Hand-over after my visit to the toy company, for the design office.

They sell science kits to museum shops and schools. They want a solar-powered space robot kit: a ring-shaped space station with wings and landing legs. A child builds it, and it turns on its own small stand in the sun.

- **Volume and cost:** 200,000 kits a year, at no more than 5 euros each ex works, without cells.
- **Builder:** a child from eight, by hand and without tools. It comes apart again. No joint may need a push of more than 60 N.
- **Place:** an indoor windowsill. It must turn inside a 260 mm circle and stay under 130 mm high at any setting. Mass is at most 135 g with cells, because children carry it about in one hand.
- **Parts they already buy and want used:** a solar panel, 33 x 31 x 1.9 mm, 2 V and 0.12 W in full sun; and a motor, 7 mm in diameter and 14 mm long with a 1 mm shaft, 1.2 V and 10,000 rpm.
- **Motion:** 30 to 50 rpm in full sun. The child can tilt the panel at least 50 degrees from flat, and it stays there.
- **Dull days:** ordinary shop cells should give at least 30 s of turning after no more than 15 s of preparation. A forgotten toy must not run the cells flat.
- **Handling:** children will hold it still while it runs, twist it backward and press on it. That must not break it.
- **Safety:** EN 71-1 and EN 62115. The cells may only be reached with a tool.
- **Range:** the same parts should later build other robots, one of them rolling, so they want spare places to plug things on.

Processes and suppliers are open.

## Design

**What has to turn, and what stands still**

The motor runs at 10,000 rpm and the station at 30 to 50, so I need a reduction between 200 and 333 to 1. The panel is on the ring, which turns. If the motor sat in the stand, its current would need sliding contacts. I put motor, panel, store and cells all in the ring and let the last gear walk round a gear that is fast to the stand. No lead crosses the turning joint.

The stand is a dome, 29.6 mm across its rim, with a hex shaft of 3 mm across flats standing in it. A 60-tooth gear slides on the hex and rests on the dome's crown. A toothed disc closes the shaft's top.

**The train**

A worm would save wheels, but it locks. A child who pushes 10 N at the ring's edge, 51 mm out, puts 510 N mm on it. Spur gears let the motor spin instead. I use module 0.5 throughout: 8 to 32, 10 to 32, 10 to 32 and 10 to 60 teeth, which is 4 x 3.2 x 3.2 x 6 = 246 to 1. That gives 10,000 / 246 = 41 rpm. Without the last pair it would be 244 rpm.

For torque I count on a dry train of 38%: 0.06 mN m x 246 x 0.38 = 5.6 N mm running. The station's weight lies on a collar of the output gear, at a mean radius of 2.45 mm. Friction there takes 1.1 N x 0.3 x 2.45 = 0.8 N mm. Ball bearings would save most of that, but I don't need it, and the 5 euros decide for moulded bores. They hold two 6 mm journals about 32 mm apart, with 0.15 mm of play below and 0.2 above. With the gear's slip on the hex, the wing tips can rock by almost 1 mm each way.

Held still, a run-in train gives at most 0.2 x 1.3 / 1.2 x 246 x 0.6 = 32 N mm. That is 2.1 N on the output gear's 15 mm pitch radius. At the tip of a pinion tooth 1.2 mm high, 0.73 mm thick at its root and loaded over 2.2 mm, it makes 13 MPa, which acetal bears easily, as it yields at about 60.

The third shaft comes out of the gearbox's top with a 12.6 mm rubber-tyred wheel. Here it only spins. In the rolling robot it drives.

**Sun, store and cells**

The motor needs about 43 mA by my estimate, and the panel gives 60. A 2 F, 3 V supercapacitor on a plug, the micro battery, bridges passing shadows. A 1.3 V regulator on the motor board feeds the motor from it. Straight from a store at 2 V, the ring would turn at about 41 x 2 / 1.2 = 68 rpm, over the 50 allowed.

On dull days the cells could drive the motor directly. With no switch, a forgotten toy would then empty two AAA cells of 1 Ah in 1 / 0.043 = 23 hours. So the cells only charge the store: the child pulls it off the front and pushes it on a plug under the rear rim for 10 s. From an estimated 2.35 V down to 1.3 V it gives 2 F x 1.05 V / 0.043 A = 49 s, say 45. A resettable fuse limits a short, and a diode should hold the store at 2.9 V, close enough to its 3 V to need a test.

AA cells lose twice. They add 23 g to a 113 g toy, which breaks the 135 g limit. Their holder, about 58 x 32 mm, would put its rear corners 53 mm from the axis, outside the ring's 51. The AAA holder is 52 x 24 x 13 mm and fits behind the gearbox.

**Ring, wings and legs**

The gearbox, 41.6 x 41.5 mm, fills the front of the ring and the cells the rear, so they balance each other. Taking the cells out shifts the centre of mass by 23 x 24.6 / 90 = 6 mm, against a rim radius of 14.8.

Two full ring halves would need only two tools, but the other robots could not use them. I split the ring into ten shells from seven tools. Three of the shells serve twice, once turned over. The wing has its eye at one corner, so one tool serves both sides.

Each wing reaches 68 mm from its slit peg and swings 15 degrees each way on it. Its far corner reaches 115 mm from the axis. Four struts carry feet that hang 10.5 mm above the sill. They never rub, and they catch the toy when it is knocked forward or back.

The panel lies on three foam pads in a frame. The frame's arm turns on a 2 mm pin between two cheeks, from 0 to 60 degrees. The arm's slit eye is 0.09 mm tight on the pin and must hold 0.1 N x 26 mm = 2.6 N mm. Pressing on the flat panel would load a stop only 3.4 mm from the pin, so a stud on the top disc catches the panel after 0.6 mm. For a 5 N sideways knock at the hinge, the post's 6 x 3.9 mm stem sees 5 x 14.6 / 15.2 = 5 MPa. At the raised panel's top, 60 mm above the stem's foot, it is 20 MPa; ABS yields at about 40.

**Making it**

At 200,000 a year the housings are injection-moulded ABS, with 1.3 mm walls and mostly 1 degree of draft. Gears are moulded acetal, since they run dry. Round 2.5 mm pegs go into six-sided holes that are tight on three flats, so there are no screws. The split stud on the gearbox lid has an undercut head and costs two slides in the tool.

The axle is cold-headed from 2 mm wire. Turning it from bar would cut away 65% of the section to leave its 3.4 mm collar. The hex shaft is headed too, and both are nickel-plated. Pads and imitation solar cells are die-cut. The tyre is pressed from rubber, and the motor board is etched FR4. Motor, panel, micro battery, 2 x 8 mm pins, connectors, holder, regulator, fuse and diode are bought.

**Leads, building and service**

The panel's leads drop through its frame, run down inside the ring on the left with a loop of slack for the tilt, and pass under the gearbox to a plug. The holder's leads are pinched in the rear bulkhead and end at the charging plug.

Pins, gears, axle, motor and board go into the gearbox base, then the lid. The wheel and lower pinion follow, then the battery case, the holder and the lower gearbox. Shells close round them. Landing gear comes from below, then the stand, the top disc and the solar module. Cells go in through a door in the belly, whose latch a screwdriver's tip opens. The micro battery is plugged in last.

**Check against the brief**

- **Size:** met. The sweep is 229 mm of 260; the height is 73 mm with the panel flat and 113 mm at 60 degrees, of 130.
- **Mass:** 113 g budgeted. Summing the pieces gives nearer 119 g, still inside 135. To be weighed.
- **Customer's panel and motor:** met, both used as they are, though the motor gets 1.3 V for its 1.2. Its maker has to agree to that.
- **Speed:** 44 rpm unloaded at 1.3 V, to be tested. The flat panel needs 43 / 60 = 72% of full sun, so the sun must stand about 46 degrees high, and window glass takes more. In lower sun I expect it to turn in spells.
- **Tilt:** 60 degrees where 50 are asked, met. The ring carries a tilted panel away from the sun in every turn, so tilting helps only part of the time. Its hold is to be tested.
- **Dull days:** 10 s of charging for about 45 s of turning, to be tested. Moving the plug there and back also takes time, so the 15 s are tight. The cells never meet the motor.
- **Built by hand, and apart again:** no screws, and motor and board come wired. Each push fit takes an estimated 25 to 45 N, so a single fit keeps to the 60 N, but it is missed where a part is pressed on several pegs at once: three take at least 3 x 25 = 75 N. Before release, fits that go home together need a lighter grip, so that all of them share the 60 N, the lid's hold on the motor included: with the lid's three pegs, that leaves 60 / 4 = 15 N for each. The upper battery case closes on four pegs, one of which is also tight in an eye of the gearbox, and that leaves 60 / 5 = 12 N. Whether they then still hold is to be tested.
- **Handling:** the teeth bear the motor's stall. The pinions' grip on their shafts, sudden twists and presses on the panel's front edge are to be tested. So is the rim: with the dome held down, 20 N there makes 20 x 51 / 2.8 = 360 MPa in the hex shaft, near its limit, so the shaft needs a stronger steel before release. A twist too quick for the rotor to follow could put up to 510 / 32 x 13 = 207 MPa on a tooth, so a pinion must be made to slip first.
- **Cells only by tool:** met at the door, where a 3.2 mm gap admits a screwdriver but no finger, missed elsewhere. A strong child can pry the pegged shells apart and reach them. Before release the cells need a closed box of their own that only a tool opens, so that they stay shut in when the shells come off. Its room is still to be found: inside the case, the 13 mm high holder has only 0.4 mm of height to spare.
- **EN 71-1 and EN 62115:** to be tested.
- **Other robots:** split studs on gearbox and battery case, sockets in struts and feet, and the driven wheel. Those robots are still to be designed.
- **Cost:** not costed; tools, parts and work still have to be added up against the 5 euros. Moulded bearings, shells that serve twice, one wing tool and no screws or sliding contacts serve it.

Two more weak spots are mine. The small dome can later be another robot's head, but 1.1 N x 14.8 / 100 = 0.16 N on a wing tip starts the toy tipping, so its rim must be widened. And the wings' friction needs bores and pegs held to 0.04 mm each way, closer than all the rest but the panel arm's eye, which is held to 0.035 mm; the moulder has yet to confirm both. The model still lacks the dome's wider rim, the stronger shaft, the slipping pinion, the cells' closed box, the lighter grip of the push fits, and the motor board's three Schottky diodes and 47 uF capacitor.

design.py (build123d, millimetres) builds the pieces and their assembly, and ends with product, the parts list, where each made piece names the folder of its shop programs. Its other words: bodies: what moves as one, the first standing still; joins: how the copies of a body hold; joints: a tree, each at 0 in the pose drawn; holds_by: the pair that keeps a setting, or hand, or load; stops: copies that meet at the end of a range; couples: gears, screws, belts and cables; cables: drawn only; order: each copy with the way it comes from, and how far; show: about six seconds of the product at work; yearly: how many are made in a year; spec: the ratings, loads, sizes and flows of such a product; turn: leaves its place by turning; drives: what moves each axis; tolerances: datums, sizes and fits that matter, by piece. Part 1 of 3:

FILE: design.py
"""Solar space kit, built as the station: a ring that turns on its dome in the sun."""

import functools
import math

from build123d import *


# Boxes in plan are (x0, x1, y0, y1), spans are (from, to), and round features are (diameter, height).

# ---- Mouldings and fits
WALL, RIB = 1.3, 1.0
DRAFT, SHUT_OFF = 1, 3  # degrees; the second where the mould's halves meet on a wall's end
GRIP = 0.05  # interference of the plugs, and of a steel shaft on three flats of its hole
CRUSH, SLIP = 0.08, 0.1  # a push fit is tight on three flats or on crush ribs, and clear elsewhere
CRUSH_RIB_D, CRUSH_LENGTH = 0.8, 2  # each push fit goes home with 25 to 45 N
SPRUNG = 0.09  # of a slit eye or peg
SHAFT_GRIP = 0.015  # share by which a round bore is smaller than a knurled or captive shaft
PLAY, RUN = 0.2, 0.15  # in general; in the bores that set the gears' centres
END_PLAY = 0.15
SEAM = 0.1  # each shell stands back from a seam by this
LEAD_IN, FUNNEL = 0.3, 0.8  # the second where a lid closes blind over a shaft or the motor
SLIT = 1.0  # makes a stud, peg or eye springy
PEG_D, PEG_LENGTH, HOLE_DEPTH = 2.5, 2.8, 3
PEG_BOSS_D, HOLE_BOSS_D = 3.8, 4.8
EYE_D, EYE_T = 5, 1.6  # flat eyes that the pegs pass through
LINE_W, LINE_DEPTH, RING_LINE_DEPTH = 0.5, 0.25, 0.2  # panel lines
REACH = 60  # beyond the ring

# ---- Ring: heights count from its middle plane
RING_Z, RING_R, RING_H = 40, 51, 9.3
FLAT_R, SHOULDER, LIP = 37, (45.5, 8.1), (50.8, 3)
SEAM_X, BOSS_FLOOR = 36.2, 6.6
SIDE_X = 49.4  # the sides are flatter arcs, which meet front and rear at the seams
SIDE_R = (RING_R**2 - SEAM_X**2 + (SIDE_X - SEAM_X) ** 2) / (2 * (SIDE_X - SEAM_X))
FRONT_TIP = [(34.3, -6.5), (31.6, -13.7), (26.4, -21.8)]  # arc of the opening
FRONT_EDGE = [(23.8, -19.8), (18.6, -23.6), (18.6, -29), (17.2, -33), (17.2, -36.9)]
FRONT_NOTCH = (1.3, 5.1, -38.9, -36)
FRONT_EYE, SIDE_EYE = (8, -40.4), (32.6, 27)
SLOT_WALL_X, SLOT_WALL_Y = 27.3, (-41.8, -36)
SLOT_RIB_X, SLOT_RIB_Y, SLOT_RIB_T = 9.5, (-49.3, -44), 1.2
HATCH = (26.5, 32.5, 46.3, 49.2)  # shallow panel on the shoulder: x0, x1, r0, r1
ARCH, ARCH_R = [(-27, 2), (-24.5, 5.8), (-13.2, 5.8), (-11, 2)], 4  # over the micro battery
BROW_LINE = [(17.8, -36), (20.4, -47)]
SIDE_WALL_Y = 15
SIDE_PEG = (40.4, 16)
SIDE_PAD, SIDE_PAD_H, SIDE_PAD_R = (36.7, 40.8, -7, 9), 10.4, 3
SIDE_SLOTS = [(-16, 8, 1.6), (21, 28, 2.2)]  # y0, y1, height
SIDE_LINES = (0, -24)
SIDE_POCKET, SIDE_POCKET_H = (37.3, -33.8, -32.2), 0.9  # x of its floor, y0, y1
LUG, LUG_H, LUG_BORE = (43.5, 51.2, 11.5, 17.5), 3.4, 3.4
BLISTER_R, BLISTER_H, BLISTER_ANGLES = (SIDE_R - 4, SIDE_R + 0.6), {True: 4.8, False: 2.4}, (-38, -23)
REAR_EDGE = [(33.2, 8.6), (32, 15), (28, 22.5), (21, 24), (21, 29.5), (15, 32.8), (0, 34)]
REAR_SLOT_X, REAR_SLOT_H = 32, 2
LOUVRE_COUNT, LOUVRE_PITCH, LOUVRE_LEAN, LOUVRE_R = 5, 6, 30, (48.5, 50.6)  # slanted ribs in the slot
REAR_LINES, RIM_LINES, CHANNEL_W = (13.8, 19), (0, 26), 1.4
REAR_STRIP = (20.6, 33, 46.4, 47.6)  # long shallow panel on the shoulder: x0, x1, r0, r1
REAR_PANEL, REAR_PANEL_RISE = (-12.8, 12.8, 35, 44.5), 0.6
REAR_BRACKET, REAR_BRACKET_SLOT, BRACKET_H = (23, 29.4, 24.6, 27.4), (24.2, 28.2, 25.5, 26.5), 10
PORTS, PORT_H = [(6, 2.4, 2.4), (12.5, 4.2, 4.2), (23.5, 9, 2.4)], 5  # x, width, height
PORT_COLLAR = (6.2, 51.2)  # round the large port: diameter, and radius of its face
SLEEVE_AT, SLEEVE_H = (-12, 41), 11.5  # holds the charging plug fast, nose down
SLEEVE = Location((*SLEEVE_AT, SLEEVE_H), (180, 0, 0))
KEEPER_D, KEEPER_Y = 2.4, 41.7  # post of the upper shell that stands on that plug
REAR_KNUCKLE, REAR_KNUCKLE_H = (33.3, 36, 8.7, 12.3), 10.2
TOW_LOOP, TOW_LOOP_H, TOW_EYE = (-2.5, 2.5, 44.5, 45.8), 10.9, (2.8, 1.3)

# ---- Gear train: 32/8 x 32/10 x 32/10 x 60/10 = 246 to 1
MODULE, PRESSURE_ANGLE, SHIFT, BACKLASH = 0.5, 20, 0.35, 0.08
# Addendum and dedendum in modules. The wheels' long teeth keep the contact ratio at 1.29 with all play taken up.
PINION_TOOTH, WHEEL_TOOTH = (0.9, 1.5), (1.25, 1.25)
MOTOR_TEETH, PINION_TEETH, WHEEL_TEETH, OUTPUT_TEETH = 8, 10, 32, 60
AXLE_ANGLE, SECOND_ANGLE, FIRST_ANGLE, MOTOR_ANGLE = 215, -10, -33, -83  # each seen from the shaft before
FACE, PINION_LENGTH = 1.5, 3
FIRST_Z, SECOND_Z, AXLE_GEAR_Z, MOTOR_TIP_Z, OUTPUT_Z = 32.7, 35, 37.4, 32.3, 25.2
PINION_FLOOR = 0.9  # both pinions bottom on the ends of their shafts
SHAFT_D, PIN_LENGTH, PIN_SEAT, PIN_STEP_D = 2, 8, 1.8, 1.2  # each pin is shut in between two steps or floors
AXLE_LENGTH, AXLE_COLLAR, HUB_D, HUB_LENGTH = 30, (3.4, 0.8), 4.4, 3.6
AXLE_PLAY = 0.6  # end play that is left with the wheel and the blue pinion pushed home
HEX_AF, HEX_LENGTH, HEX_Z, HEX_POINT = 3, 49, 8.5, 0.6
JOURNAL_D, BEARING_D, HEX_PASS_D = 6, 8.8, 4
OUTPUT_FACE, OUTPUT_RIM_D, OUTPUT_HUB_D, OUTPUT_COLLAR_D = 2.2, 26, 8, 5.8
GATE_NOTCH = (1.6, 0.6)  # width, depth; keeps the output gear's gate mark off the dome
MOTOR_D, MOTOR_LENGTH, MOTOR_SHAFT_D, MOTOR_Z = 7, 14, 1, 36.2
MOTOR_BUSH, MOTOR_CAN_T, MOTOR_PLAY = (2, 0.6), 0.3, 0.05
MOTOR_MAGNET, MOTOR_COIL = (4.6, 10), (6, 5.2, 2, 11.5)  # d, length; outside, inside, from, to


def shaft_at(origin, teeth, angle):
    """Where a shaft stands whose gear and its mate have so many teeth together."""
    reach = MODULE * teeth / 2
    return origin[0] + reach * math.cos(math.radians(angle)), origin[1] + reach * math.sin(math.radians(angle))


CENTRE = (0, 0)
AXLE_AT = shaft_at(CENTRE, OUTPUT_TEETH + PINION_TEETH, AXLE_ANGLE)
SECOND_AT = shaft_at(AXLE_AT, WHEEL_TEETH + PINION_TEETH, SECOND_ANGLE)
FIRST_AT = shaft_at(SECOND_AT, WHEEL_TEETH + PINION_TEETH, FIRST_ANGLE)
MOTOR_AT = shaft_at(FIRST_AT, WHEEL_TEETH + MOTOR_TEETH, MOTOR_ANGLE)

# ---- Upper gearbox: heights count from its split
BOX_Z = RING_Z + EYE_T / 2
BOX_LEFT, BOX_RIGHT, BOX_FRONT, BOX_REAR = -24.8, 16.8, -36.5, 5
BOX_BACK_CORNERS = [(BOX_RIGHT, BOX_FRONT), (BOX_RIGHT, BOX_REAR), (-18, BOX_REAR), (BOX_LEFT, 1.5)]
BOX_PLAN = [*BOX_BACK_CORNERS, (BOX_LEFT, -33.5), (-22.8, BOX_FRONT)]
SUMP_PLAN = [*BOX_BACK_CORNERS, (BOX_LEFT, -14.5), (-BOX_RIGHT, -22.5), (-BOX_RIGHT, BOX_FRONT)]
BAY_PLAN = [(-10, BOX_FRONT), (-10, -22), (BOX_LEFT, -22), *BOX_PLAN[-2:]]
LEDGE_PLAN = [(6, BOX_FRONT), *BOX_BACK_CORNERS[:2], (-6.3, BOX_REAR), (-6.3, -27), (6, -27)]
CHEEK_PLAN = [(-19, -9.5), (-16.5, BOX_REAR), *BOX_BACK_CORNERS[2:], (BOX_LEFT, -9.5)]
CABIN, CABIN_EDGE, CABIN_SLOPE = (-15, 11.8, BOX_FRONT, -22.6), 1.2, 10
SUMP_DEPTH, BAY_DEPTH = 11.2, 7.8
DECK_H, BAY_H, CHEEK_H, LEDGE_H, CABIN_H = 3.7, 6.2, 7.8, 11.8, 15.3
TURRET_D, TURRET_H = 11, 10.1
THRUST_H = 0.5  # boss on the turret that carries the wheel and keeps its tyre clear
AXLE_BOSS_D, AXLE_BOSS_ENDS = 5, (-6.3, 7)  # the axle's bearings in base and lid
CABIN_LINE_Y, CABIN_NOTCH = -24.8, (10.6, 11.8, -35.2, -29.5)
CHEEK_PAD, CHEEK_PAD_H = (-25.4, -24.2, -8.2, 0.2), 6.4
CABIN_RECESS, CABIN_SLOT = (-11.2, -5, -33.2, -27), (-11.2, -5, -33.2, -32)
BAY_SLOT, LEDGE_LINE_Y = (-16.6, -15.2, -33, -23.6), -28.5
LEDGE_BAR, LEDGE_BAR_H = (-5.5, 7, -17.5, -15), 13.2
STUD_AT, STUD_FOOT, STUD_STEM, STUD_HEAD_D = (6.3, -29.3), (6.2, 0.8), (3.6, 5.6), 5
BOX_PEGS = [(14.4, -34.1), (14.4, 2.6), (-12.5, 2.6)]
BOX_FEET = [(10.5, -4), (-7.5, -1)]  # holes for the lower gearbox
REAR_EYE = (11, 9.6)
PIN_BOSS_D, CRADLE_D, CRADLE_CUT, MOTOR_GRIP_H, LEAD_SLOT = 3.7, 9.4, 1, 2.8, 2.6
BOX_FLOOR_Z = BOX_Z - SUMP_DEPTH

# ---- Lower gearbox
TRAY_Z, TRAY_D, TRAY_LOBE_D, COVER_T = 21.6, 34.8, 10.4, 1.2
TRAY_EAR_R, TRAY_EAR_ANGLES = 18.5, (30, 135, 270)
TRAY_PEG_X, NECK_H, PINION_PASS_D = 8, 2.8, 7.2
TRAY_H = BOX_FLOOR_Z - COVER_T - TRAY_Z
TRAY_EARS = [(TRAY_EAR_R * math.cos(math.radians(a)), TRAY_EAR_R * math.sin(math.radians(a))) for a in TRAY_EAR_ANGLES]

# ---- Dome, top disc and wheel
DOME_D, DOME_H, DOME_SKIRT, DOME_RIM = 28.4, 18.2, 4.4, (29.6, 2)
DOME_EAR, DOME_EAR_H = (13, 14.9, -3, 3), 7.5
DISC_Z, DISC_D, DISC_H, DISC_NOTCHES, DISC_NOTCH = 56.2, 28, 3, 40, (1.2, 0.9)
DISC_GAP = 0.6  # over the lid's collar; it takes up the heights of five pieces
DISC_JOURNAL, DISC_STUD = 5, (4, 3.9)  # the stud catches the panel when it is pressed down
WHEEL_D, WHEEL_W, WHEEL_RIM, WHEEL_BOSS_D, WHEEL_SPOKES = 9, 4, 1.1, 3.8, 3
TYRE_D, TYRE_EDGE, TYRE_GROOVE, TYRE_STRETCH = 12.6, 0.6, 0.2, 0.3
WHEEL_Z = BOX_Z + TURRET_H + THRUST_H + END_PLAY
AXLE_Z = WHEEL_Z + WHEEL_W - RIB - AXLE_LENGTH
BLUE_Z = AXLE_Z - PINION_FLOOR

# ---- Board and connectors; the connectors have the JST PH pattern, 3 ways at 2.0 pitch
BOARD_Y, BOARD_T = -25.5, 1.2
BATTERY_AT = (-17.5, 41.3)  # x, z; the micro battery's axis and the board's origin
BOARD_OUTLINE = [(-5.8, -6.9), (3.3, -6.9), (3.3, -10.3), (14.4, -10.3), (14.4, 4), (-5.8, 4)]
BOARD_CORNER, BOARD_GROOVE = 0.6, 0.9
SIDE_SOCKET_AT = (9, -8.4)  # its plug ends 5 below the gearbox, where fingers pinch it
MOTOR_PADS, PAD_HOLE_D = [(10.2, 2.2), (7.2, 2.2)], 0.8
REGULATOR_AT, REGULATOR = (9, -3), (2.9, 1.6, 1.1, 2.8)  # SOT-23-5: length, width, height, width over its legs
REGULATOR_LEG = (0.4, 0.15, 0.95)  # width, thickness, pitch
PITCH, CONTACT_D, CONTACT_HOLE_D, CONTACT_TAIL = 2, 0.5, 0.75, 3.4
SOCKET_W, SOCKET_T, SOCKET_DEPTH = 7.9, 4.5, 4.6
ROW_AT = (0, 0.55)  # the row of contacts lies off the middle, toward the key
SIDE_SOCKET_SPAN, SIDE_SOCKET_T = (-6.25, 1.35), 4.8
PLUG_W, PLUG_T, PLUG_KEY = 6.5, 3.4, (1.4, 0.7)
PLUG_FLANGE, PLUG_NECK, PLUG_GRIP = (7.8, 4.5), 1, 2.2  # neck and flange stand out of the socket
PLUG_WINDOW = (1, -3.6, -1.9)  # over each contact: width, from, to

# ---- Micro battery
BATTERY_D, BATTERY_NECK, BATTERY_SLEEVE, BATTERY_CAP, BATTERY_VENT = 8, 9.8, 19, 8, (5.6, 0.6)

# ---- Battery module; the holder takes two AAA cells (IEC R03, 10.5 x 44.5)
CASE_R, CASE_FRONT, CASE_H = 36.4, 6.7, RING_H - WALL
CASE_PEG, CASE_SIDE_Y = (31, 9.4), 15.5
CASE_RIDGE, CASE_RIDGE_H = [(31.3, 9.3), (24.3, 18.3), (15, 21.5)], 9.2
CASE_RIBS, CASE_RIB_W, CASE_RIB_OUT = (22, 29), 1.3, 1
CASE_STUD_AT, CASE_STUD = (0, 16.5), (4.4, 5.4)
HOLDER_L, HOLDER_W, HOLDER_H, HOLDER_Y, HOLDER_WALL = 52, 24, 13, 24.6, 1.6
HOLDER_SCOOP, DIVIDER_Z = (22, 4.5, 30), -1.5  # length, depth, lean of its ends; top of the low wall between the cells
CELL_D, CELL_LENGTH, CELL_PITCH, CELL_ROOM = 10.3, 44.3, 11.4, 10.6
CELL_PIP, CELL_EDGE = (3.7, 1.2), 0.4
BUTTON, SPRING_D, RIVET_D = (4, 0.8), (6.5, 4), 2
RIVET_HEAD, RIVET_WELL, EYELET_D = (4, 0.4), (5, 0.6), 0.6  # the heads lie sunk in the end walls
CELL_END = HOLDER_L / 2 - HOLDER_WALL  # inside of the holder's end walls
HOLDER_FRONT, HOLDER_BACK = HOLDER_Y - HOLDER_W / 2, HOLDER_Y + HOLDER_W / 2
BULKHEAD_Y = (HOLDER_BACK + PLAY, HOLDER_BACK + WALL)  # wall of both rear shells that shuts the cells off from the slot

# ---- Fuse and diode of the red lead, beside the holder's right end; heights count from the ring's middle plane
FUSE_D, FUSE_T, FUSE_PITCH, FUSE_WIRE_D, FUSE_LEGS = 7.4, 3, 5.1, 0.5, (6.7, 5)  # its legs' lengths from its middle
DIODE_D, DIODE_L, DIODE_WIRE_D, DIODE_WIRE_L = 2.7, 5.2, 0.8, 1.4  # DO-41
FUSE_AT = (HOLDER_L / 2 + LEAD_IN + FUSE_T / 2, HOLDER_Y + CELL_PITCH / 2 - FUSE_LEGS[0], -FUSE_PITCH / 2)
DIODE_AT = (FUSE_AT[0], FUSE_AT[1] + FUSE_LEGS[1] + DIODE_L / 2, (FUSE_WIRE_D + DIODE_WIRE_D) / 2 - FUSE_PITCH)
LEAD_D, MOTOR_LEAD_D = 0.9, 0.6
CLAMP_X, CLAMP_W, CLAMP_Z = FUSE_AT[0], 1.2, (-4.9, -3.2)  # slot in the bulkhead, where a tongue of the upper shell pinches both leads

# ---- Battery door, under the cells; it is drawn roof up, like the lower shells
DOOR_X, DOOR_Y = CELL_END, (HOLDER_FRONT + 2 * PLAY, HOLDER_BACK - LEAD_IN)
DOOR_TAB, DOOR_SWING = (2, 7, 11, 14.2), 27
LATCH_W, LATCH_ROOT_Y, LATCH_Y = 6, (37.35, 38.5), (37.6, 38.6)  # the arm's faces at its root and at its barb
CATCH_Z, BARB, BARB_H = -1.5, 0.6, 1.6
CATCH_RAMP = 35  # degrees off the upright; it leads the latch in as the door swings shut
LATCH_WELL = (3.8, 41.7)  # half width, back; a screwdriver's tip goes in behind the arm, a finger doesn't

# ---- Solar module
HINGE_AT, TILT = (-12.5, 26.4, 67.6), 60
ARM_R, ARM_T, ARM_NOSE = 2.8, 3.4, (-9.4, 2.1)  # y and z count from the hinge
ARM_TENON, ARM_SINK = (-9, -5.4), 2
KNUCKLE_R, KNUCKLE_T, BARREL_AT = 3.4, 3.9, (5.2, 2)
POST_Y, POST_W, POST_SEAT, POST_NECK = 26.6, 6, 5, -8
PIN_END, PIN_CAP, STOP_REACH = -2.9, (4, 2.3), 4  # x of the pin's left end; the boss over its right end; lever of the upper stop
POST_NOTCH, POST_NOTCH_X = (1.2, 2.8, 2.2, 5), 2.7  # in the top of each cheek, from this far out
POST_WEB = [(-KNUCKLE_R, 0), (-KNUCKLE_R, -4.8), (3.2, -4.8), (7, -0.8), (2.6, 3.3), (0, 3.3)]
FRAME_Z, FRAME_SKIRT, FRAME_REAR = 68.6, 4, 22.3
FRAME_CORNER, FRAME_SIDE, FRAME_NOSE = 18.2, [(20.6, 16.5), (22.3, 2), (19.6, -15.5)], -25.7
FRAME_LUGS, FRAME_LUG_DROP = [(19, 23.4, -15, -6), (19.5, 23, 7, 15)], 0.7
FRAME_WINDOW = (3.2, 7.2, -19.6, -17.2)
FRAME_HOLLOWS = [(18.3, 20.4, -5, 6), (-20.4, -18.3, -5, 6), (-8.5, 16, 17.2, 21)]
NOSE_HOLLOW, NOSE_WALL = (-13, 9.6), 1.5
BALL_AT, BALL_D, BALL_NECK, BALL_REACH = (13, -24), 4.4, 2.4, 3.2
PANEL_L, PANEL_W, PANEL_T, PANEL_SINK, PANEL_GAP = 33, 31, 1.9, 0.7, 0.3
STRIP, STRIPS_Y, RIBBON_W = (28.5, 6.1, 0.3), (-10.2, -3.8, 3.8, 10.2), 0.9  # four silicon cells in series, in two close pairs
SPONGE, SPONGES = (10, 6, 1), [(9, 9), (9, -9), (-9, -9)]
LEAD_HOLE = (-14, -5, -0.8, 4.8)  # the panel's plug passes through
LEAD_CLIP, LEAD_CLIP_GAP, LEAD_CLIP_H = (-17.6, -15.2), 1.6, 3.2  # two fingers pinch the panel's leads
POCKET_DEPTH = PANEL_SINK + PANEL_T + SPONGE[2]
CHEEK_X = ARM_T / 2 + SEAM  # inner face of each cheek

# ---- Landing gear and wings
GEAR_T, GEAR_HUB_D, GEAR_PASS_D, GEAR_ARM_W, GEAR_PAD_W = 3, 22, 9.6, 7, 4.6
STRUT_AT, STRUT_SPLAY, STRUT_T = (34, 32), 29, 4.2
STRUT_PEG, STRUT_PEGS = 2, [(0, 0), (-6, 0)]  # both are under the ring
STRUT_OUTLINE = [(-8.5, 0), (3.2, 0), (3.2, -3.6), (10, -3.6), (16, 1), (29.5, 1), (29.5, 9), (11.5, 9), (9.5, 4.5), (7, 4.5), (5.5, 6.8), (-8.5, 6.8)]
STRUT_HOLES, STRUT_HOLE = (14.2, 26.4), (2.8, 3.2, 7.4)  # width, from, to
STRUT_TENON = (3.8, 8.4, -8.6)  # x0, x1, end
FOOT_DROP, FOOT_W, FOOT_H, FOOT_SPAN, FOOT_GAP = 3.6, 11.2, 7.5, (-6, 11.4), 4.4
FOOT_NOSE_H, FOOT_SOLE, FOOT_HOLE = 3.8, (-3, 5), (1.6, 1.8, 2.5)  # the hole's width, height, depth
FOOT_POCKETS, FOOT_POCKET = [(-2.5, 3.8), (5, 7.4)], (-4.2, -1.2, 1.2)  # in both cheeks: spans; bottom, top, depth
FOOT_LUG, FOOT_LUG_H = (8.2, 11.2, 5, 8.8), 3
WING_AT, WING_PEG_D, WING_EYE_D, WING_SWING = (43, -11), 6, 8.8, 15
WING_SET = {"left": 10, "right": 1}
WING_L, WING_W, WING_T, WING_ROOT, WING_ROOT_T = 68, 17, 2, (0.5, 6.3), 3.2
WING_TIP, WING_PIPS, WING_PIP = (7, 0.5), (22, 37, 52), (1.6, 0.4)  # tip and pips: length, and how far they stand out
WING_EYE_H, WING_PEG_H = 8.7, 6.5  # the ring, just above the eye, keeps the wing on its peg
WING_RELIEF = 3.5  # the eye is clear of the peg's root for this depth, and grips where its halves can spring
WING_TAIL, WING_STOP = (11, 2.4), (5, 10.5, 2.4)  # length, width; from, to, width
WING_FINGER, FINGER_HOLE = (6.4, -5, 5), 2.2  # x, y, width
GEAR_BEAM = (80, 13.6)  # carries the wings
CELLS_X, FILM = (20.8, 50.5), (26.6, 12.6, 0.3)  # the imitation cells
GEAR_Z = TRAY_Z - GEAR_T
STRUT_PLACES = [Location((hand * STRUT_AT[0], way * STRUT_AT[1]), way * (90 - hand * STRUT_SPLAY)) for way in (-1, 1) for hand in (-1, 1)]
FRONT_STRUTS, REAR_STRUTS = STRUT_PLACES[:2], STRUT_PLACES[2:]  # on the landing frame; under the ring
STRUT_ROOT_H = STRUT_OUTLINE[-1][1]


# ---- Outlines and features that many pieces share

FRONT_SECTION = Plane.XZ.rotated((0, 0, -90))  # radius toward the front, height up


def rectangle(x0, x1, y0, y1, corner=0):
    with BuildSketch() as outline:
        with Locations(((x0 + x1) / 2, (y0 + y1) / 2)):
            Rectangle(abs(x1 - x0), abs(y1 - y0))
        if corner:
            fillet(outline.vertices(), corner)
    return outline.sketch


def about(at, length, width, corner=0):
    return rectangle(at[0] - length / 2, at[0] + length / 2, at[1] - width / 2, at[1] + width / 2, corner)


def circle(at, d):
    with BuildSketch() as outline:
        with Locations(at):
            Circle(d / 2)
    return outline.sketch


def polygon(points, inset=0):
    with BuildSketch() as outline:
        with BuildLine():
            Polyline(*points, close=True)
        make_face()
        if inset:
            offset(amount=-inset, kind=Kind.INTERSECTION)
    return outline.sketch


def bar(start, end, width):
    """A strip with round ends about two points."""
    with BuildSketch() as outline:
        SlotCenterPoint((Vector(start) + Vector(end)) / 2, end, width)
    return outline.sketch


def hexagon(across_flats, at=CENTRE):
    with BuildSketch() as outline:
        with Locations(at):
            RegularPolygon(across_flats / 2, 6, major_radius=False)
    return outline.sketch


def handed(points, hand):
    return [(hand * x, y) for x, y in points]


def prism(outline, start, end, taper=DRAFT, plane=Plane.XY):
    """An outline drawn out from one level to another, narrowing by the draft."""
    way = plane.z_dir * math.copysign(1, end - start)
    base = plane.offset(start) * outline
    with BuildPart() as solid:
        extrude(base, amount=abs(end - start), dir=way)
        if taper:
            sides = [f for f in solid.faces() if abs(f.normal_at().dot(way)) < 0.01]
            draft(sides, Plane(plane.offset(start).origin, z_dir=way), taper)
    return solid.part


def raise_up(outline, start, end, taper=DRAFT, plane=Plane.XY):
    add(prism(outline, start, end, taper, plane))


def cut_out(outline, start, end, taper=DRAFT, plane=Plane.XY):
    add(prism(outline, start, end, taper, plane), mode=Mode.SUBTRACT)


def peg(outline, start, end, plane=Plane.XY, taper=0):
    """A peg or tenon with a lead-in at its tip."""
    with BuildPart() as solid:
        raise_up(outline, start, end, taper, plane)
        chamfer(solid.faces().sort_by(Axis(plane.origin, plane.z_dir))[-1 if end > start else 0].edges(), LEAD_IN)
    add(solid.part)


def lead_in(at, d, mouth, inward, plane=Plane.XY, size=LEAD_IN):
    """The cone that opens a hole's mouth."""
    depth = size + SLIP
    with BuildPart() as cone:
        with Locations(Plane((plane * Pos(*at, mouth)).position, z_dir=plane.z_dir * math.copysign(1, inward - mouth))):
            Cone(d / 2 + size, d / 2 + size - depth, depth, align=(Align.CENTER, Align.CENTER, Align.MIN))
    return cone.part


def peg_pin(at, mouth, end, plane=Plane.XY, d=PEG_D, crush=CRUSH):
    """A six-sided hole for a round peg or shaft. Every other flat is tight, so that its boss gives in bending."""
    with BuildSketch() as outline:
        add(hexagon(d + SLIP, at))
        with Locations(at):
            RegularPolygon((d - crush) / 2, 3, major_radius=False, rotation=30, mode=Mode.INTERSECT)
    return prism(outline.sketch, mouth, end, 0, plane) + lead_in(at, d, mouth, end, plane)


def peg_hole(at, mouth, end, plane=Plane.XY, d=PEG_D, crush=CRUSH):
    add(peg_pin(at, mouth, end, plane, d, crush), mode=Mode.SUBTRACT)


def bore(at, d, mouth, end, taper=0, size=LEAD_IN):
    cut_out(circle(at, d), mouth, end, taper)
    add(lead_in(at, d, mouth, end, size=size), mode=Mode.SUBTRACT)


def shaft_hole(at, mouth, end):
    bore(at, SHAFT_D * (1 - SHAFT_GRIP), mouth, end)


def ribbed_socket(at, section, ribs, mouth, floor, ribs_from, size=LEAD_IN, taper=0):
    """Sliding room for a tenon, with a lead-in. Crush ribs, given as (reach, angle), run from a level to its floor.
    section(more) is the tenon's outline, grown by so much."""
    with BuildPart() as socket:
        raise_up(section(SLIP), floor, mouth, -taper)
        raise_up(section(SLIP + 2 * size), mouth, mouth + math.copysign(size + SLIP, floor - mouth), 45)
        for reach, angle in ribs:
            cut_out(circle(Vector(reach + (CRUSH_RIB_D - CRUSH) / 2, 0).rotate(Axis.Z, angle), CRUSH_RIB_D), ribs_from, floor, 0)
    return Pos(at) * socket.part


def mortise(at, length, width, mouth, tip, floor):
    """A rib on each wall grips the last of a square tenon, which ends at tip."""
    ribs = [(length / 2, 0), (width / 2, 90), (length / 2, 180), (width / 2, 270)]
    start = tip - math.copysign(CRUSH_LENGTH + LEAD_IN, tip - mouth)
    return ribbed_socket(at, lambda more: about(CENTRE, length + more, width + more), ribs, mouth, floor, start, taper=DRAFT / 2)


def three_ribs(d):
    return [(d / 2, angle) for angle in (30, 150, 270)]


def hex_socket(mouth, floor, taper=0):
    """The flats carry the torque, and three ribs keep the hex shaft on the floor."""
    start = floor - math.copysign(CRUSH_LENGTH + HEX_POINT / 2, floor - mouth)
    return ribbed_socket(CENTRE, lambda more: hexagon(HEX_AF + more), three_ribs(HEX_AF), mouth, floor, start, taper=taper)


def cored_hole(at, start, floor):
    """A peg hole that goes on with draft, so that its boss is no lump."""
    land = start + math.copysign(HOLE_DEPTH, floor - start)
    peg_hole(at, start, land)
    cut_out(circle(at, PEG_D - PLAY), land, floor, DRAFT / 2)


def turned(points):
    with BuildPart() as solid:
        revolve(FRONT_SECTION * polygon(points), Axis.Z)
    return solid.part


# ---- Ring

def ring_arc(side):
    """How much larger the arc of a side (-1 or 1) is than that of front and rear (0), and where its centre lies."""
    return abs(side) * (SIDE_R - RING_R), (side * (SIDE_X - SIDE_R), 0)


@functools.cache
def ring_body(inset=0, side=0):
    """The upper half of the ring as a solid disc, or what lies so far inside its skin."""
    more, centre = ring_arc(side)
    lean = math.atan2(RING_H - SHOULDER[1], SHOULDER[0] - FLAT_R) * 2
    flat = (FLAT_R + more, RING_H - inset)
    shoulder = (SHOULDER[0] + more - inset * math.sin(lean), SHOULDER[1] - inset * math.cos(lean))
    lip, low = (LIP[0] + more - inset, LIP[1]), -inset
    with BuildPart() as body:
        with BuildSketch(Plane(centre, x_dir=FRONT_SECTION.x_dir, z_dir=FRONT_SECTION.z_dir)):
            with BuildLine():
                Polyline(lip, (RING_R + more - inset, low), (0, low), (0, flat[1]), flat)
                crown = TangentArc(flat, shoulder, tangent=(1, 0))
                TangentArc(shoulder, lip, tangent=crown % 1)
            make_face()
        revolve(axis=Axis(centre, (0, 0, 1)))
    return body.part


@functools.cache
def ring_skin(side=0):
    """The ring's outside, with the line that runs round its shoulder."""
    more, centre = ring_arc(side)
    r, h = SHOULDER[0] + more, SHOULDER[1]
    line = turned([(r - LINE_W, h + 1), (r - LINE_W / 2, h - LINE_DEPTH), (r + LINE_W / 2, h - LINE_DEPTH), (r + LINE_W, h + 1)])
    with BuildPart() as body:
        add(ring_body(0, side))
        with Locations(centre):
            add(line, mode=Mode.SUBTRACT)
    return body.part


def engrave(*outlines, side=0):
    """Sinks panel lines into the ring's skin."""
    with BuildPart() as lines:
        for outline in outlines:
            raise_up(outline, LIP[1] + LINE_DEPTH, RING_H + 1, 0)
        add(ring_body(RING_LINE_DEPTH, side), mode=Mode.SUBTRACT)
    add(lines.part, mode=Mode.SUBTRACT)


def hang_boss(at, end, pegged):
    """Leaves a boss standing in a shell's room, from the roof down to a level."""
    cut_out(circle(at, PEG_BOSS_D if pegged else HOLE_BOSS_D), end, RING_H, -DRAFT / 2)


def finish_boss(at, end, mate_end, pegged):
    """Gives a boss its peg, which reaches into the boss opposite, or its hole."""
    if pegged:
        peg(circle(at, PEG_D), end, -mate_end - PEG_LENGTH)
    else:
        cored_hole(at, end, BOSS_FLOOR)


def arch():
    with BuildSketch() as outline:
        add(polygon(ARCH))
        fillet(outline.vertices().group_by(Axis.Y)[-1], ARCH_R)
    return prism(outline.sketch, -BOX_FRONT + 3, REACH, 0, Plane.XZ)


def shoulder_panel(x0, x1, r0, r1, way):
    """A piece of a circular band, ahead of the middle (way -1) or behind it."""
    return (circle(CENTRE, 2 * r1) - circle(CENTRE, 2 * r0)) & rectangle(x0, x1, 0, way * REACH)


def front_shell(hand, pegged, arched=False):
    """A quarter of the ring's front, as it lies on top; turned over about y it serves below on the other side."""
    at_box, at_side = handed([FRONT_EYE, (SIDE_EYE[0], -SIDE_EYE[1])], hand)
    bosses = [(at_box, EYE_T / 2, EYE_T / 2), (at_side, EYE_T * pegged, EYE_T * (not pegged))]
    with BuildPart() as room:
        add(ring_body(WALL))
        raise_up(circle(CENTRE, 2 * REACH), -WALL, LIP[1], 0)
        for at, end, _ in bosses:
            hang_boss(at, end, pegged)
        for x, span, end in ((SLOT_WALL_X, SLOT_WALL_Y, 0), (SLOT_RIB_X, SLOT_RIB_Y, LIP[1])):
            cut_out(rectangle(hand * x - SLOT_RIB_T / 2, hand * x + SLOT_RIB_T / 2, *span), end, RING_H, -DRAFT / 2)
    with BuildSketch() as plan:
        with BuildLine():
            tip = handed(FRONT_TIP, hand)
            ThreePointArc(*tip)
            rest = [*FRONT_EDGE, (SEAM, FRONT_EDGE[-1][1]), (SEAM, -REACH), (SEAM_X - SEAM, -REACH), (SEAM_X - SEAM, FRONT_TIP[0][1])]
            Polyline(tip[-1], *handed(rest, hand), tip[0])
        make_face()
    with BuildPart() as shell:
        add(ring_skin())
        add(prism(plan.sketch, 0, RING_H + 1, 0), mode=Mode.INTERSECT)
        engrave(shoulder_panel(hand * HATCH[0], hand * HATCH[1], *HATCH[2:], -1), bar(*handed(BROW_LINE, hand), LINE_W))
        add(room.part, mode=Mode.SUBTRACT)
        for boss in bosses:
            finish_boss(*boss, pegged)
        if hand > 0:
            cut_out(rectangle(*FRONT_NOTCH), RING_H + 1, LIP[1] + WALL * 3, 0)
        if arched:
            add(arch(), mode=Mode.SUBTRACT)
    return shell.part


def make_front_shell_arched():
    return front_shell(-1, True, arched=True)


def make_front_shell_pegged():
    return front_shell(-1, True)


def make_front_shell_plain():
    return front_shell(1, False)


def side_openings(hand):
    """The edge slots and the lug's bore, all open to the middle plane."""
    socket = ((LUG[2] + LUG[3] - LUG_BORE) / 2, (LUG[2] + LUG[3] + LUG_BORE) / 2, LUG_BORE / 2)
    return [prism(circle(CENTRE, 2 * REACH) & rectangle(hand * (SEAM_X + 2 * WALL), hand * REACH, y0, y1), -WALL, h, 3 * DRAFT) for y0, y1, h in (*SIDE_SLOTS, socket)]


def side_pocket(hand):
    x, y0, y1 = SIDE_POCKET
    return prism(rectangle(hand * x, hand * REACH, y0, y1), 0, SIDE_POCKET_H, 3 * DRAFT)


def side_walls(hand, face):
    """What lies inboard of a face of the two inner walls, ahead of and behind the opening."""
    lean = (RING_H + 2 * WALL) * math.tan(math.radians(SHUT_OFF))
    slab = prism(rectangle(-hand * REACH, hand * face, -REACH, REACH), -2 * WALL, RING_H, -DRAFT)
    end = [(SIDE_WALL_Y, -2 * WALL), (REACH, -2 * WALL), (REACH, RING_H), (SIDE_WALL_Y - lean, RING_H)]
    return [slab & prism(polygon(handed(end, way)), -2 * REACH, 2 * REACH, 0, Plane.YZ) for way in (1, -1)]


def side_shell(hand, pegged):
    """Half of a side of the ring. The pegged half carries the eyes for the front and rear shells."""
    inner = SEAM_X + SEAM
    pegs = handed([(SIDE_PEG[0], way * SIDE_PEG[1]) for way in (1, -1)], hand)
    with BuildPart() as room:
        add(ring_body(WALL, hand))
        for opening in side_openings(hand):
            add(opening)
        add(side_walls(hand, inner + WALL), mode=Mode.SUBTRACT)
        for at in pegs:
            hang_boss(at, 0, pegged)
    with BuildSketch() as pad:
        add(rectangle(hand * SIDE_PAD[0], hand * SIDE_PAD[1], *SIDE_PAD[2:]))
        fillet(pad.vertices().group_by(Axis.X)[-1 if hand > 0 else 0], SIDE_PAD_R)
    with BuildSketch() as blister:
        _, centre = ring_arc(hand)
        add(circle(centre, 2 * BLISTER_R[1]))
        rays = [Vector(REACH, 0).rotate(Axis.Z, angle) for angle in BLISTER_ANGLES]
        add(polygon([CENTRE, *handed([(ray.X, ray.Y) for ray in rays], hand)]), mode=Mode.INTERSECT)
        add(circle(centre, 2 * BLISTER_R[0]), mode=Mode.SUBTRACT)
    with BuildPart() as shell:
        add(ring_skin(hand))
        add(prism(rectangle(hand * inner, hand * REACH, -REACH, REACH), 0, RING_H + 1), mode=Mode.INTERSECT)
        engrave(*[about((0, y), 2 * REACH, LINE_W) for y in SIDE_LINES], side=hand)
        raise_up(pad.sketch, RING_H - WALL, SIDE_PAD_H, 10 * DRAFT)
        raise_up(blister.sketch, 0, BLISTER_H[pegged], 3 * DRAFT)
        raise_up(rectangle(hand * LUG[0], hand * LUG[1], *LUG[2:], LEAD_IN), 0, LUG_H)
        add(room.part, mode=Mode.SUBTRACT)
        add(side_pocket(hand), mode=Mode.SUBTRACT)
        for at in pegs:
            finish_boss(at, 0, 0, pegged)
        if pegged:
            for way in (1, -1):
                at = (hand * SIDE_EYE[0], way * SIDE_EYE[1])
                raise_up(circle(at, EYE_D) + rectangle(at[0], hand * (inner + WALL / 2), at[1] - EYE_D / 2, at[1] + EYE_D / 2), 0, EYE_T, 0)
                peg_hole(at, EYE_T, 0)
    return shell.part


def make_side_shell_pegged():
    return side_shell(-1, True)


def make_side_shell_plain():
    return side_shell(1, False)


def rear_slot():
    end = REAR_SLOT_X - REAR_SLOT_H
    return prism(bar((-end, 0), (end, 0), 2 * REAR_SLOT_H), 0, -2 * REACH, 0, Plane.XZ)


def louvre_band():
    """The middle of the slot's lower lip, which is widened to carry the louvres."""
    half = LOUVRE_COUNT * LOUVRE_PITCH / 2
    return rectangle(-half, half, 0, REACH) - circle(CENTRE, 2 * LOUVRE_R[0])


def louvres():
    """Ribs that lean to the left and to the right in turn."""
    with BuildPart() as ribs:
        for k in range(LOUVRE_COUNT):
            x, lean = (k - LOUVRE_COUNT // 2) * LOUVRE_PITCH, (-1) ** (k + 1) * REAR_SLOT_H * math.tan(math.radians(LOUVRE_LEAN))
            ends = [(x - lean, REAR_SLOT_H), (x + lean, SEAM - REAR_SLOT_H)]
            raise_up(polygon([(u + side * WALL / 2, z) for side in (1, -1) for u, z in ends[::side]]), 0, -REACH, 0, Plane.XZ)
        add(prism(louvre_band() & circle(CENTRE, 2 * LOUVRE_R[1]), REAR_SLOT_H, -REAR_SLOT_H), mode=Mode.INTERSECT)
    return ribs.part


def port_collar(d):
    return prism(circle((-PORTS[1][0], PORT_H), d), -SHOULDER[0], -REACH, 0, Plane.XZ)


def ports():
    """The round and oval ports in the lower rear shoulder."""
    with BuildSketch() as outline:
        for x, width, height in PORTS:
            with Locations((-x, PORT_H)):
                SlotOverall(width, height) if width > height else Circle(width / 2)
    with BuildPart() as pins:
        raise_up(outline.sketch, -REACH, -BULKHEAD_Y[1] - LEAD_IN, 0, Plane.XZ)
        cut_out(circle(CENTRE, 2 * SHOULDER[0] - 1), 0, RING_H, 0)
    return pins.part


def tow_eye():
    return prism(about((0, TOW_LOOP_H - RIB - TOW_EYE[1] / 2), *TOW_EYE), PLAY - TOW_LOOP[2], -REACH, 0, Plane.XZ)


def sleeve_pocket():
    """Room for the charging plug's flange, down to the ledge that it bears on."""
    return prism(about(SLEEVE_AT, *[size + PLAY for size in PLUG_FLANGE]), SLEEVE_H - PLUG_NECK, PORT_H, -DRAFT / 2)


def door_opening():
    return prism(rectangle(-DOOR_X - PLAY, DOOR_X + PLAY, DOOR_Y[0] - END_PLAY, DOOR_Y[1] + PLAY), CASE_H - 2 * WALL, RING_H + 1, 0)


def latch_well():
    half, back = LATCH_WELL
    return prism(rectangle(-half, half, DOOR_Y[1] - RIB, back), RING_H, CATCH_Z, SHUT_OFF)


def rear_shell(top):
    """Half of the ring's rear, with the bulkhead that closes the battery case. Both are drawn roof up."""
    bosses = [((hand * SIDE_EYE[0], SIDE_EYE[1]), EYE_T * (hand < 0), EYE_T * (hand > 0)) for hand in (1, -1)]
    gap = LATCH_WELL[0] + WALL + LEAD_IN if top else LATCH_WELL[0]
    with BuildPart() as room:
        add(ring_body(WALL))
        add(rear_slot())
        for at, end, _ in bosses:
            hang_boss(at, end, not top)
        for hand in (1, -1):
            cut_out(rectangle(hand * gap, hand * REACH, *BULKHEAD_Y), 0, RING_H, -DRAFT / 2)
        if not top:
            cut_out(louvre_band(), REAR_SLOT_H, RING_H, -DRAFT)
    side = [(SEAM_X - SEAM, REACH), (SEAM_X - SEAM, REAR_EDGE[0][1]), *REAR_EDGE]
    lines = [about((hand * x, 0), LINE_W, 2 * REACH) for x in REAR_LINES for hand in (1, -1)]
    lines += [shoulder_panel(x - LINE_W / 2, x + LINE_W / 2, REAR_STRIP[3] + LINE_W, REACH, 1) for x in {hand * x for x in RIM_LINES for hand in (1, -1)}]
    if top:
        lines += [shoulder_panel(hand * (x - CHANNEL_W / 2), hand * (x + CHANNEL_W / 2), FLAT_R - 2 * WALL, SHOULDER[0], 1) for x in REAR_LINES for hand in (1, -1)]
        lines += [shoulder_panel(hand * REAR_STRIP[0], hand * REAR_STRIP[1], *REAR_STRIP[2:], 1) for hand in (1, -1)]
    with BuildPart() as shell:
        add(ring_skin())
        add(prism(polygon([*side, *handed(side[-2::-1], -1)]), 0, RING_H + 1, 0), mode=Mode.INTERSECT)
        engrave(*lines)
        rear_top_outside() if top else rear_bottom_outside()
        add(room.part, mode=Mode.SUBTRACT)
        for boss in bosses:
            finish_boss(*boss, not top)
        rear_top_inside() if top else rear_bottom_inside()
    return shell.part


def rear_top_outside():
    with Locations((0, 0, REAR_PANEL_RISE)):
        add(ring_body() & prism(rectangle(*REAR_PANEL), LIP[1], RING_H + 1, 0))
    raise_up(rectangle(*REAR_KNUCKLE, RIB), RING_H, REAR_KNUCKLE_H, 20 * DRAFT)
    for hand in (1, -1):
        raise_up(rectangle(hand * REAR_BRACKET[0], hand * REAR_BRACKET[1], *REAR_BRACKET[2:]), RING_H - WALL / 2, BRACKET_H)
        cut_out(rectangle(hand * REAR_BRACKET_SLOT[0], hand * REAR_BRACKET_SLOT[1], *REAR_BRACKET_SLOT[2:]), BRACKET_H, RING_H - LINE_DEPTH)


def rear_top_inside():
    """The post that backs the charging plug, and the tongue that pinches its leads."""
    raise_up(circle((-SLEEVE_AT[0], KEEPER_Y), KEEPER_D), PLUG_GRIP + SEAM - SLEEVE_H, CASE_H, -DRAFT / 2)
    raise_up(about((CLAMP_X, sum(BULKHEAD_Y) / 2), CLAMP_W - SLIP, BULKHEAD_Y[1] - BULKHEAD_Y[0]), 0, CLAMP_Z[1], DRAFT / 2)


def rear_bottom_outside():
    raise_up(about(SLEEVE_AT, *[size + 2 * WALL for size in PLUG_FLANGE]), BOSS_FLOOR, SLEEVE_H)
    raise_up(rectangle(*TOW_LOOP), LIP[1], TOW_LOOP_H)
    add(port_collar(PORT_COLLAR[0]) & prism(circle(CENTRE, 2 * PORT_COLLAR[1]), 0, RING_H))
    seat = RING_Z - TRAY_Z - STRUT_ROOT_H
    with Locations(*REAR_STRUTS):
        for at in STRUT_PEGS:
            raise_up(circle(at, PEG_BOSS_D), LIP[1], seat)
            peg(about(at, STRUT_PEG, STRUT_PEG), seat, seat + PEG_LENGTH)


def rear_bottom_inside():
    """The door's opening and catch, the charging plug's seat, the leads' slot, the louvres and the ports."""
    half, back = LATCH_WELL
    edge, land = LATCH_Y[1] + SEAM, CATCH_Z + LEAD_IN
    catch = [(edge, CATCH_Z), (back, CATCH_Z), (back, land + (back - edge) / math.tan(math.radians(CATCH_RAMP))), (edge, land)]
    raise_up(rectangle(-half - RIB, half + RIB, sum(BULKHEAD_Y) / 2, back + RIB), CATCH_Z, CASE_H, -DRAFT / 2)
    add([door_opening(), latch_well(), sleeve_pocket()], mode=Mode.SUBTRACT)
    raise_up(polygon(catch), -half, half, 0, Plane.YZ)
    cut_out(plug_outline(-PLAY), 0, PLUG_NECK, 0, Plane(SLEEVE))
    cut_out(about((-CLAMP_X, sum(BULKHEAD_Y) / 2), CLAMP_W, WALL + LEAD_IN), -CLAMP_Z[0], 0, -DRAFT / 2)
    add(louvres())
    add([ports(), tow_eye()], mode=Mode.SUBTRACT)


def make_rear_shell_top():
    return rear_shell(True)


def make_rear_shell_bottom():
    return rear_shell(False)


# ---- Gears and shafts

@functools.cache
def teeth(count, shift):
    """An involute outline with one tooth on +x."""
    pitch_r, pressure = MODULE * count / 2, math.radians(PRESSURE_ANGLE)
    base_r = pitch_r * math.cos(pressure)
    addendum, dedendum = PINION_TOOTH if shift > 0 else WHEEL_TOOTH
    tip_r, root_r = pitch_r + MODULE * (addendum + shift), pitch_r - MODULE * (dedendum - shift)
    half = (MODULE * (math.pi / 2 + 2 * shift * math.tan(pressure)) - BACKLASH / 2) / (2 * pitch_r)
    start_r = max(base_r, root_r)

    def flank(r, side):
        roll = math.acos(min(base_r / r, 1))
        angle = side * (half + math.tan(pressure) - pressure - math.tan(roll) + roll)
        return r * math.cos(angle), r * math.sin(angle)

    with BuildSketch() as tooth:
        with BuildLine():
            for side in (-1, 1):
                ThreePointArc(*[flank(r, side) for r in (start_r, (start_r + tip_r) / 2, tip_r)])
            RadiusArc(flank(tip_r, -1), flank(tip_r, 1), -tip_r)
            Polyline(flank(start_r, -1), flank(root_r / 2, -1), flank(root_r / 2, 1), flank(start_r, 1))
        make_face()
    with BuildSketch() as outline:
        Circle(root_r)
        with PolarLocations(0, count):
            add(tooth.sketch)
    return outline.sketch


def make_motor_pinion():
    with BuildPart() as gear:
        extrude(teeth(MOTOR_TEETH, SHIFT), amount=PINION_FLOOR + PINION_LENGTH, dir=(0, 0, 1))
        peg_hole(CENTRE, PINION_FLOOR + PINION_LENGTH, PINION_FLOOR, d=MOTOR_SHAFT_D, crush=GRIP)
    return gear.part


def make_blue_pinion():
    length = BOX_FLOOR_Z - AXLE_PLAY + END_PLAY - BLUE_Z
    with BuildPart() as gear:
        extrude(teeth(PINION_TEETH, SHIFT), amount=length, dir=(0, 0, 1))
        peg_hole(CENTRE, length, PINION_FLOOR, d=SHAFT_D, crush=GRIP)
    return gear.part


def make_yellow_gear():
    with BuildPart() as gear:
        extrude(teeth(WHEEL_TEETH, -SHIFT), amount=FACE, dir=(0, 0, 1))
        raise_up(teeth(PINION_TEETH, SHIFT), FACE, FACE + PINION_LENGTH, 0)
        bore(CENTRE, SHAFT_D + RUN, 0, FACE + PINION_LENGTH)
    return gear.part


def make_axle_gear():
    with BuildPart() as gear:
        extrude(teeth(WHEEL_TEETH, -SHIFT), amount=FACE, dir=(0, 0, 1))
        raise_up(circle(CENTRE, HUB_D), FACE, HUB_LENGTH)
        shaft_hole(CENTRE, 0, HUB_LENGTH)
    return gear.part


def make_output_gear():
    """Slides on the hex shaft and stands on the dome's crown. Its journal guides the station, and its collar carries it."""
    collar, shoulder, end = TRAY_Z + TRAY_H - OUTPUT_Z, TRAY_Z + NECK_H + 2 * END_PLAY - OUTPUT_Z, DOME_H - OUTPUT_Z
    with BuildPart() as gear:
        extrude(teeth(OUTPUT_TEETH, -SHIFT), amount=OUTPUT_FACE, dir=(0, 0, 1))
        cut_out(circle(CENTRE, OUTPUT_RIM_D) - circle(CENTRE, OUTPUT_HUB_D), OUTPUT_FACE, FACE)
        raise_up(circle(CENTRE, OUTPUT_COLLAR_D), OUTPUT_FACE, collar)
        raise_up(circle(CENTRE, OUTPUT_HUB_D), 0, shoulder)
        peg(circle(CENTRE, JOURNAL_D), shoulder, end)
        cut_out(hexagon(HEX_AF + SLIP), end, collar, -DRAFT / 2)
        cut_out(hexagon(HEX_AF + SLIP + 2 * LEAD_IN), end, end + LEAD_IN + SLIP, 45)
        cut_out(rectangle(-GATE_NOTCH[0] / 2, GATE_NOTCH[0] / 2, 0, JOURNAL_D), end, end + GATE_NOTCH[1], 0)
    return gear.part


def make_axle():
    """Its gear is pressed down on the collar."""
    with BuildPart() as shaft:
        Cylinder(SHAFT_D / 2, AXLE_LENGTH, align=(Align.CENTER, Align.CENTER, Align.MIN))
        chamfer(shaft.edges().filter_by(GeomType.CIRCLE), LEAD_IN)
        raise_up(circle(CENTRE, AXLE_COLLAR[0]), AXLE_GEAR_Z - AXLE_Z, AXLE_GEAR_Z - AXLE_Z - AXLE_COLLAR[1], 0)
    return shaft.part


def hex_blank():
    """Radius and height along the hex shaft's corners, which are pointed at both ends."""
    r = HEX_AF / math.sqrt(3)
    return [(0, 0), (r - HEX_POINT, 0), (r + SLIP, HEX_POINT + SLIP), (r + SLIP, HEX_LENGTH - HEX_POINT - SLIP), (r - HEX_POINT, HEX_LENGTH), (0, HEX_LENGTH)]


def make_hex_shaft():
    with BuildPart() as shaft:
        extrude(hexagon(HEX_AF), amount=HEX_LENGTH)
        add(turned(hex_blank()), mode=Mode.INTERSECT)
    return shaft.part

def make_short_shaft():
    with BuildPart() as shaft:
        Cylinder(SHAFT_D / 2, PIN_LENGTH, align=(Align.CENTER, Align.CENTER, Align.MIN))
        chamfer(shaft.edges().filter_by(GeomType.CIRCLE), SHAFT_D / 10)
    return shaft.part


def make_motor():
    """Drawn can with its bush, fixed inner magnet and brush cap; the shaft points down."""
    r, hole, (bush_d, bush_h), (magnet_d, magnet_l) = MOTOR_D / 2, (MOTOR_SHAFT_D + MOTOR_PLAY) / 2, MOTOR_BUSH, MOTOR_MAGNET
    cap = MOTOR_LENGTH - WALL
    with BuildPart() as can:
        add(turned([(hole, -bush_h), (bush_d / 2, -bush_h), (bush_d / 2, 0), (r - END_PLAY, 0), (r, END_PLAY), (r, MOTOR_LENGTH - LEAD_IN), (r - LEAD_IN, MOTOR_LENGTH),
                    (0, MOTOR_LENGTH), (0, cap), (r - MOTOR_CAN_T, cap), (r - MOTOR_CAN_T, MOTOR_CAN_T), (magnet_d / 2, MOTOR_CAN_T), (magnet_d / 2, magnet_l), (hole, magnet_l)]))
    return can.part


def make_motor_rotor():
    """Shaft, commutator disc and hollow winding."""
    outside, inside, start, end = MOTOR_COIL
    r, tip, cap = MOTOR_SHAFT_D / 2, MOTOR_TIP_Z - MOTOR_Z, MOTOR_LENGTH - WALL - MOTOR_PLAY
    under = MOTOR_MAGNET[1] + MOTOR_PLAY
    with BuildPart() as rotor:
        add(turned([(0, tip), (r, tip), (r, under), (inside / 2, under), (inside / 2, start), (outside / 2, start), (outside / 2, end), (2 * r, end), (2 * r, cap), (0, cap)]))
    return rotor.part


# ---- Upper gearbox

def board_span():
    """The board's left and right edges, and its front and rear faces."""
    across = [x for x, _ in BOARD_OUTLINE]
    return BATTERY_AT[0] + min(across), BATTERY_AT[0] + max(across), BOARD_Y - BOARD_T, BOARD_Y


def board_guides(start, end):
    """Leaves two grooved posts for the board's edges standing in a room."""
    left, right, front, rear = board_span()
    for x0, x1 in ((BOX_LEFT, left + BOARD_GROOVE), (right - BOARD_GROOVE, right + WALL)):
        cut_out(rectangle(x0, x1, front - WALL, rear + WALL), start, end, -DRAFT / 2)


def board_slot(floor, corner=0):
    """The board's slot from the split to a floor, from one of the board's corners to its right edge."""
    _, right, front, rear = board_span()
    left = BATTERY_AT[0] + BOARD_OUTLINE[corner][0]
    cut_out(rectangle(left - PLAY, right + PLAY, front - END_PLAY, rear + END_PLAY), floor, 0, -DRAFT / 2)


def battery_window(way):
    """Half of the opening for the micro battery's plug."""
    x, z = BATTERY_AT
    return prism(about((x, BOX_FRONT), SOCKET_W + 3 * LEAD_IN, 4 * WALL), -way, z - BOX_Z + way * (SOCKET_T / 2 + LEAD_IN), SHUT_OFF)


def corner_block(at):
    return about(at, HOLE_BOSS_D, HOLE_BOSS_D)


def base_body(inset):
    """The base's outside, or what lies so far inside it."""
    with BuildPart() as body:
        raise_up(polygon(BOX_PLAN, inset), 0, inset - BAY_DEPTH)
        raise_up(polygon(SUMP_PLAN, inset), 0, inset - SUMP_DEPTH)
    return body.part


def box_eyes():
    """The base's four eyes, each with the level of the face that its peg enters."""
    return [((hand * x, y), 0 if hand * y > 0 else -EYE_T) for x, y in (FRONT_EYE, REAR_EYE) for hand in (1, -1)]


def make_gearbox_base():
    floor, seat = WALL - SUMP_DEPTH, MOTOR_Z - BOX_Z
    with BuildSketch() as cradle:  # open toward the first gear
        add(circle(MOTOR_AT, CRADLE_D))
        with Locations(Location(MOTOR_AT, MOTOR_ANGLE + 180)):
            add(rectangle(CRADLE_CUT, CRADLE_D, -CRADLE_D, CRADLE_D), mode=Mode.SUBTRACT)
    with BuildPart() as room:
        add(base_body(WALL))
        for at in BOX_PEGS:
            cut_out(corner_block(at), 0, -SUMP_DEPTH, -DRAFT / 2)
        board_guides(0, -SUMP_DEPTH)
    with BuildPart() as base:
        add(base_body(0))
        add(room.part, mode=Mode.SUBTRACT)
        for at in BOX_PEGS:
            cored_hole(at, 0, -BAY_DEPTH)
        board_slot(WALL - BAY_DEPTH)
        board_slot(floor, corner=2)
        raise_up(cradle.sketch, 0, floor, -DRAFT / 2)
        bore(MOTOR_AT, MOTOR_D + PLAY, 0, seat, DRAFT / 2)
        cut_out(circle(MOTOR_AT, MOTOR_D - RIB), seat, floor, DRAFT / 2)
        for at, z in ((FIRST_AT, FIRST_Z), (SECOND_AT, SECOND_Z)):
            top = z - END_PLAY - BOX_Z
            raise_up(circle(at, PIN_BOSS_D), top, floor, -DRAFT / 2)
            shaft_hole(at, top, top - PIN_SEAT)
        raise_up(circle(AXLE_AT, AXLE_BOSS_D), floor, AXLE_BOSS_ENDS[0])
        bore(AXLE_AT, SHAFT_D + RUN, AXLE_BOSS_ENDS[0], -SUMP_DEPTH)
        for at in BOX_FEET:
            raise_up(circle(at, HOLE_BOSS_D), floor, PEG_LENGTH - SUMP_DEPTH)
            peg_hole(at, -SUMP_DEPTH, PEG_LENGTH - SUMP_DEPTH)
        bore(CENTRE, HEX_PASS_D, -SUMP_DEPTH, floor)
        cut_out(about((BATTERY_AT[0] + SIDE_SOCKET_AT[0], BOARD_Y - BOARD_T - SIDE_SOCKET_T / 2), SOCKET_W + 2 * LEAD_IN, SIDE_SOCKET_T + 2 * LEAD_IN), -SUMP_DEPTH, floor, 0)
        add(battery_window(-1), mode=Mode.SUBTRACT)
        for (x, y), mouth in box_eyes():
            wall = BOX_REAR - WALL / 2 if y > 0 else BOX_FRONT + WALL / 2
            raise_up(circle((x, y), EYE_D) + rectangle(x - EYE_D / 2, x + EYE_D / 2, y, wall), 0, -EYE_T, 0)
            peg_hole((x, y), mouth, -EYE_T - mouth)
    return base.part


def lid_body(inset):
    """The lid's stepped outside, or what lies so far inside it."""
    with BuildPart() as body:
        left, right, front, rear = CABIN
        raise_up(rectangle(left + inset, right - inset, front + inset, rear - inset), 0, CABIN_H - inset)
        split(bisect_by=Plane((left + inset, 0, BAY_H - inset), z_dir=Vector(1, 0, 0).rotate(Axis.Y, CABIN_SLOPE)))
        if not inset:
            fillet(body.edges().group_by(Axis.Z)[-1], CABIN_EDGE)
        for plan, height in ((BOX_PLAN, DECK_H), (BAY_PLAN, BAY_H), (CHEEK_PLAN, CHEEK_H), (LEDGE_PLAN, LEDGE_H)):
            raise_up(polygon(plan, inset), 0, height - inset)
        raise_up(circle(AXLE_AT, TURRET_D - 2 * inset), 0, TURRET_H - inset)
    return body.part
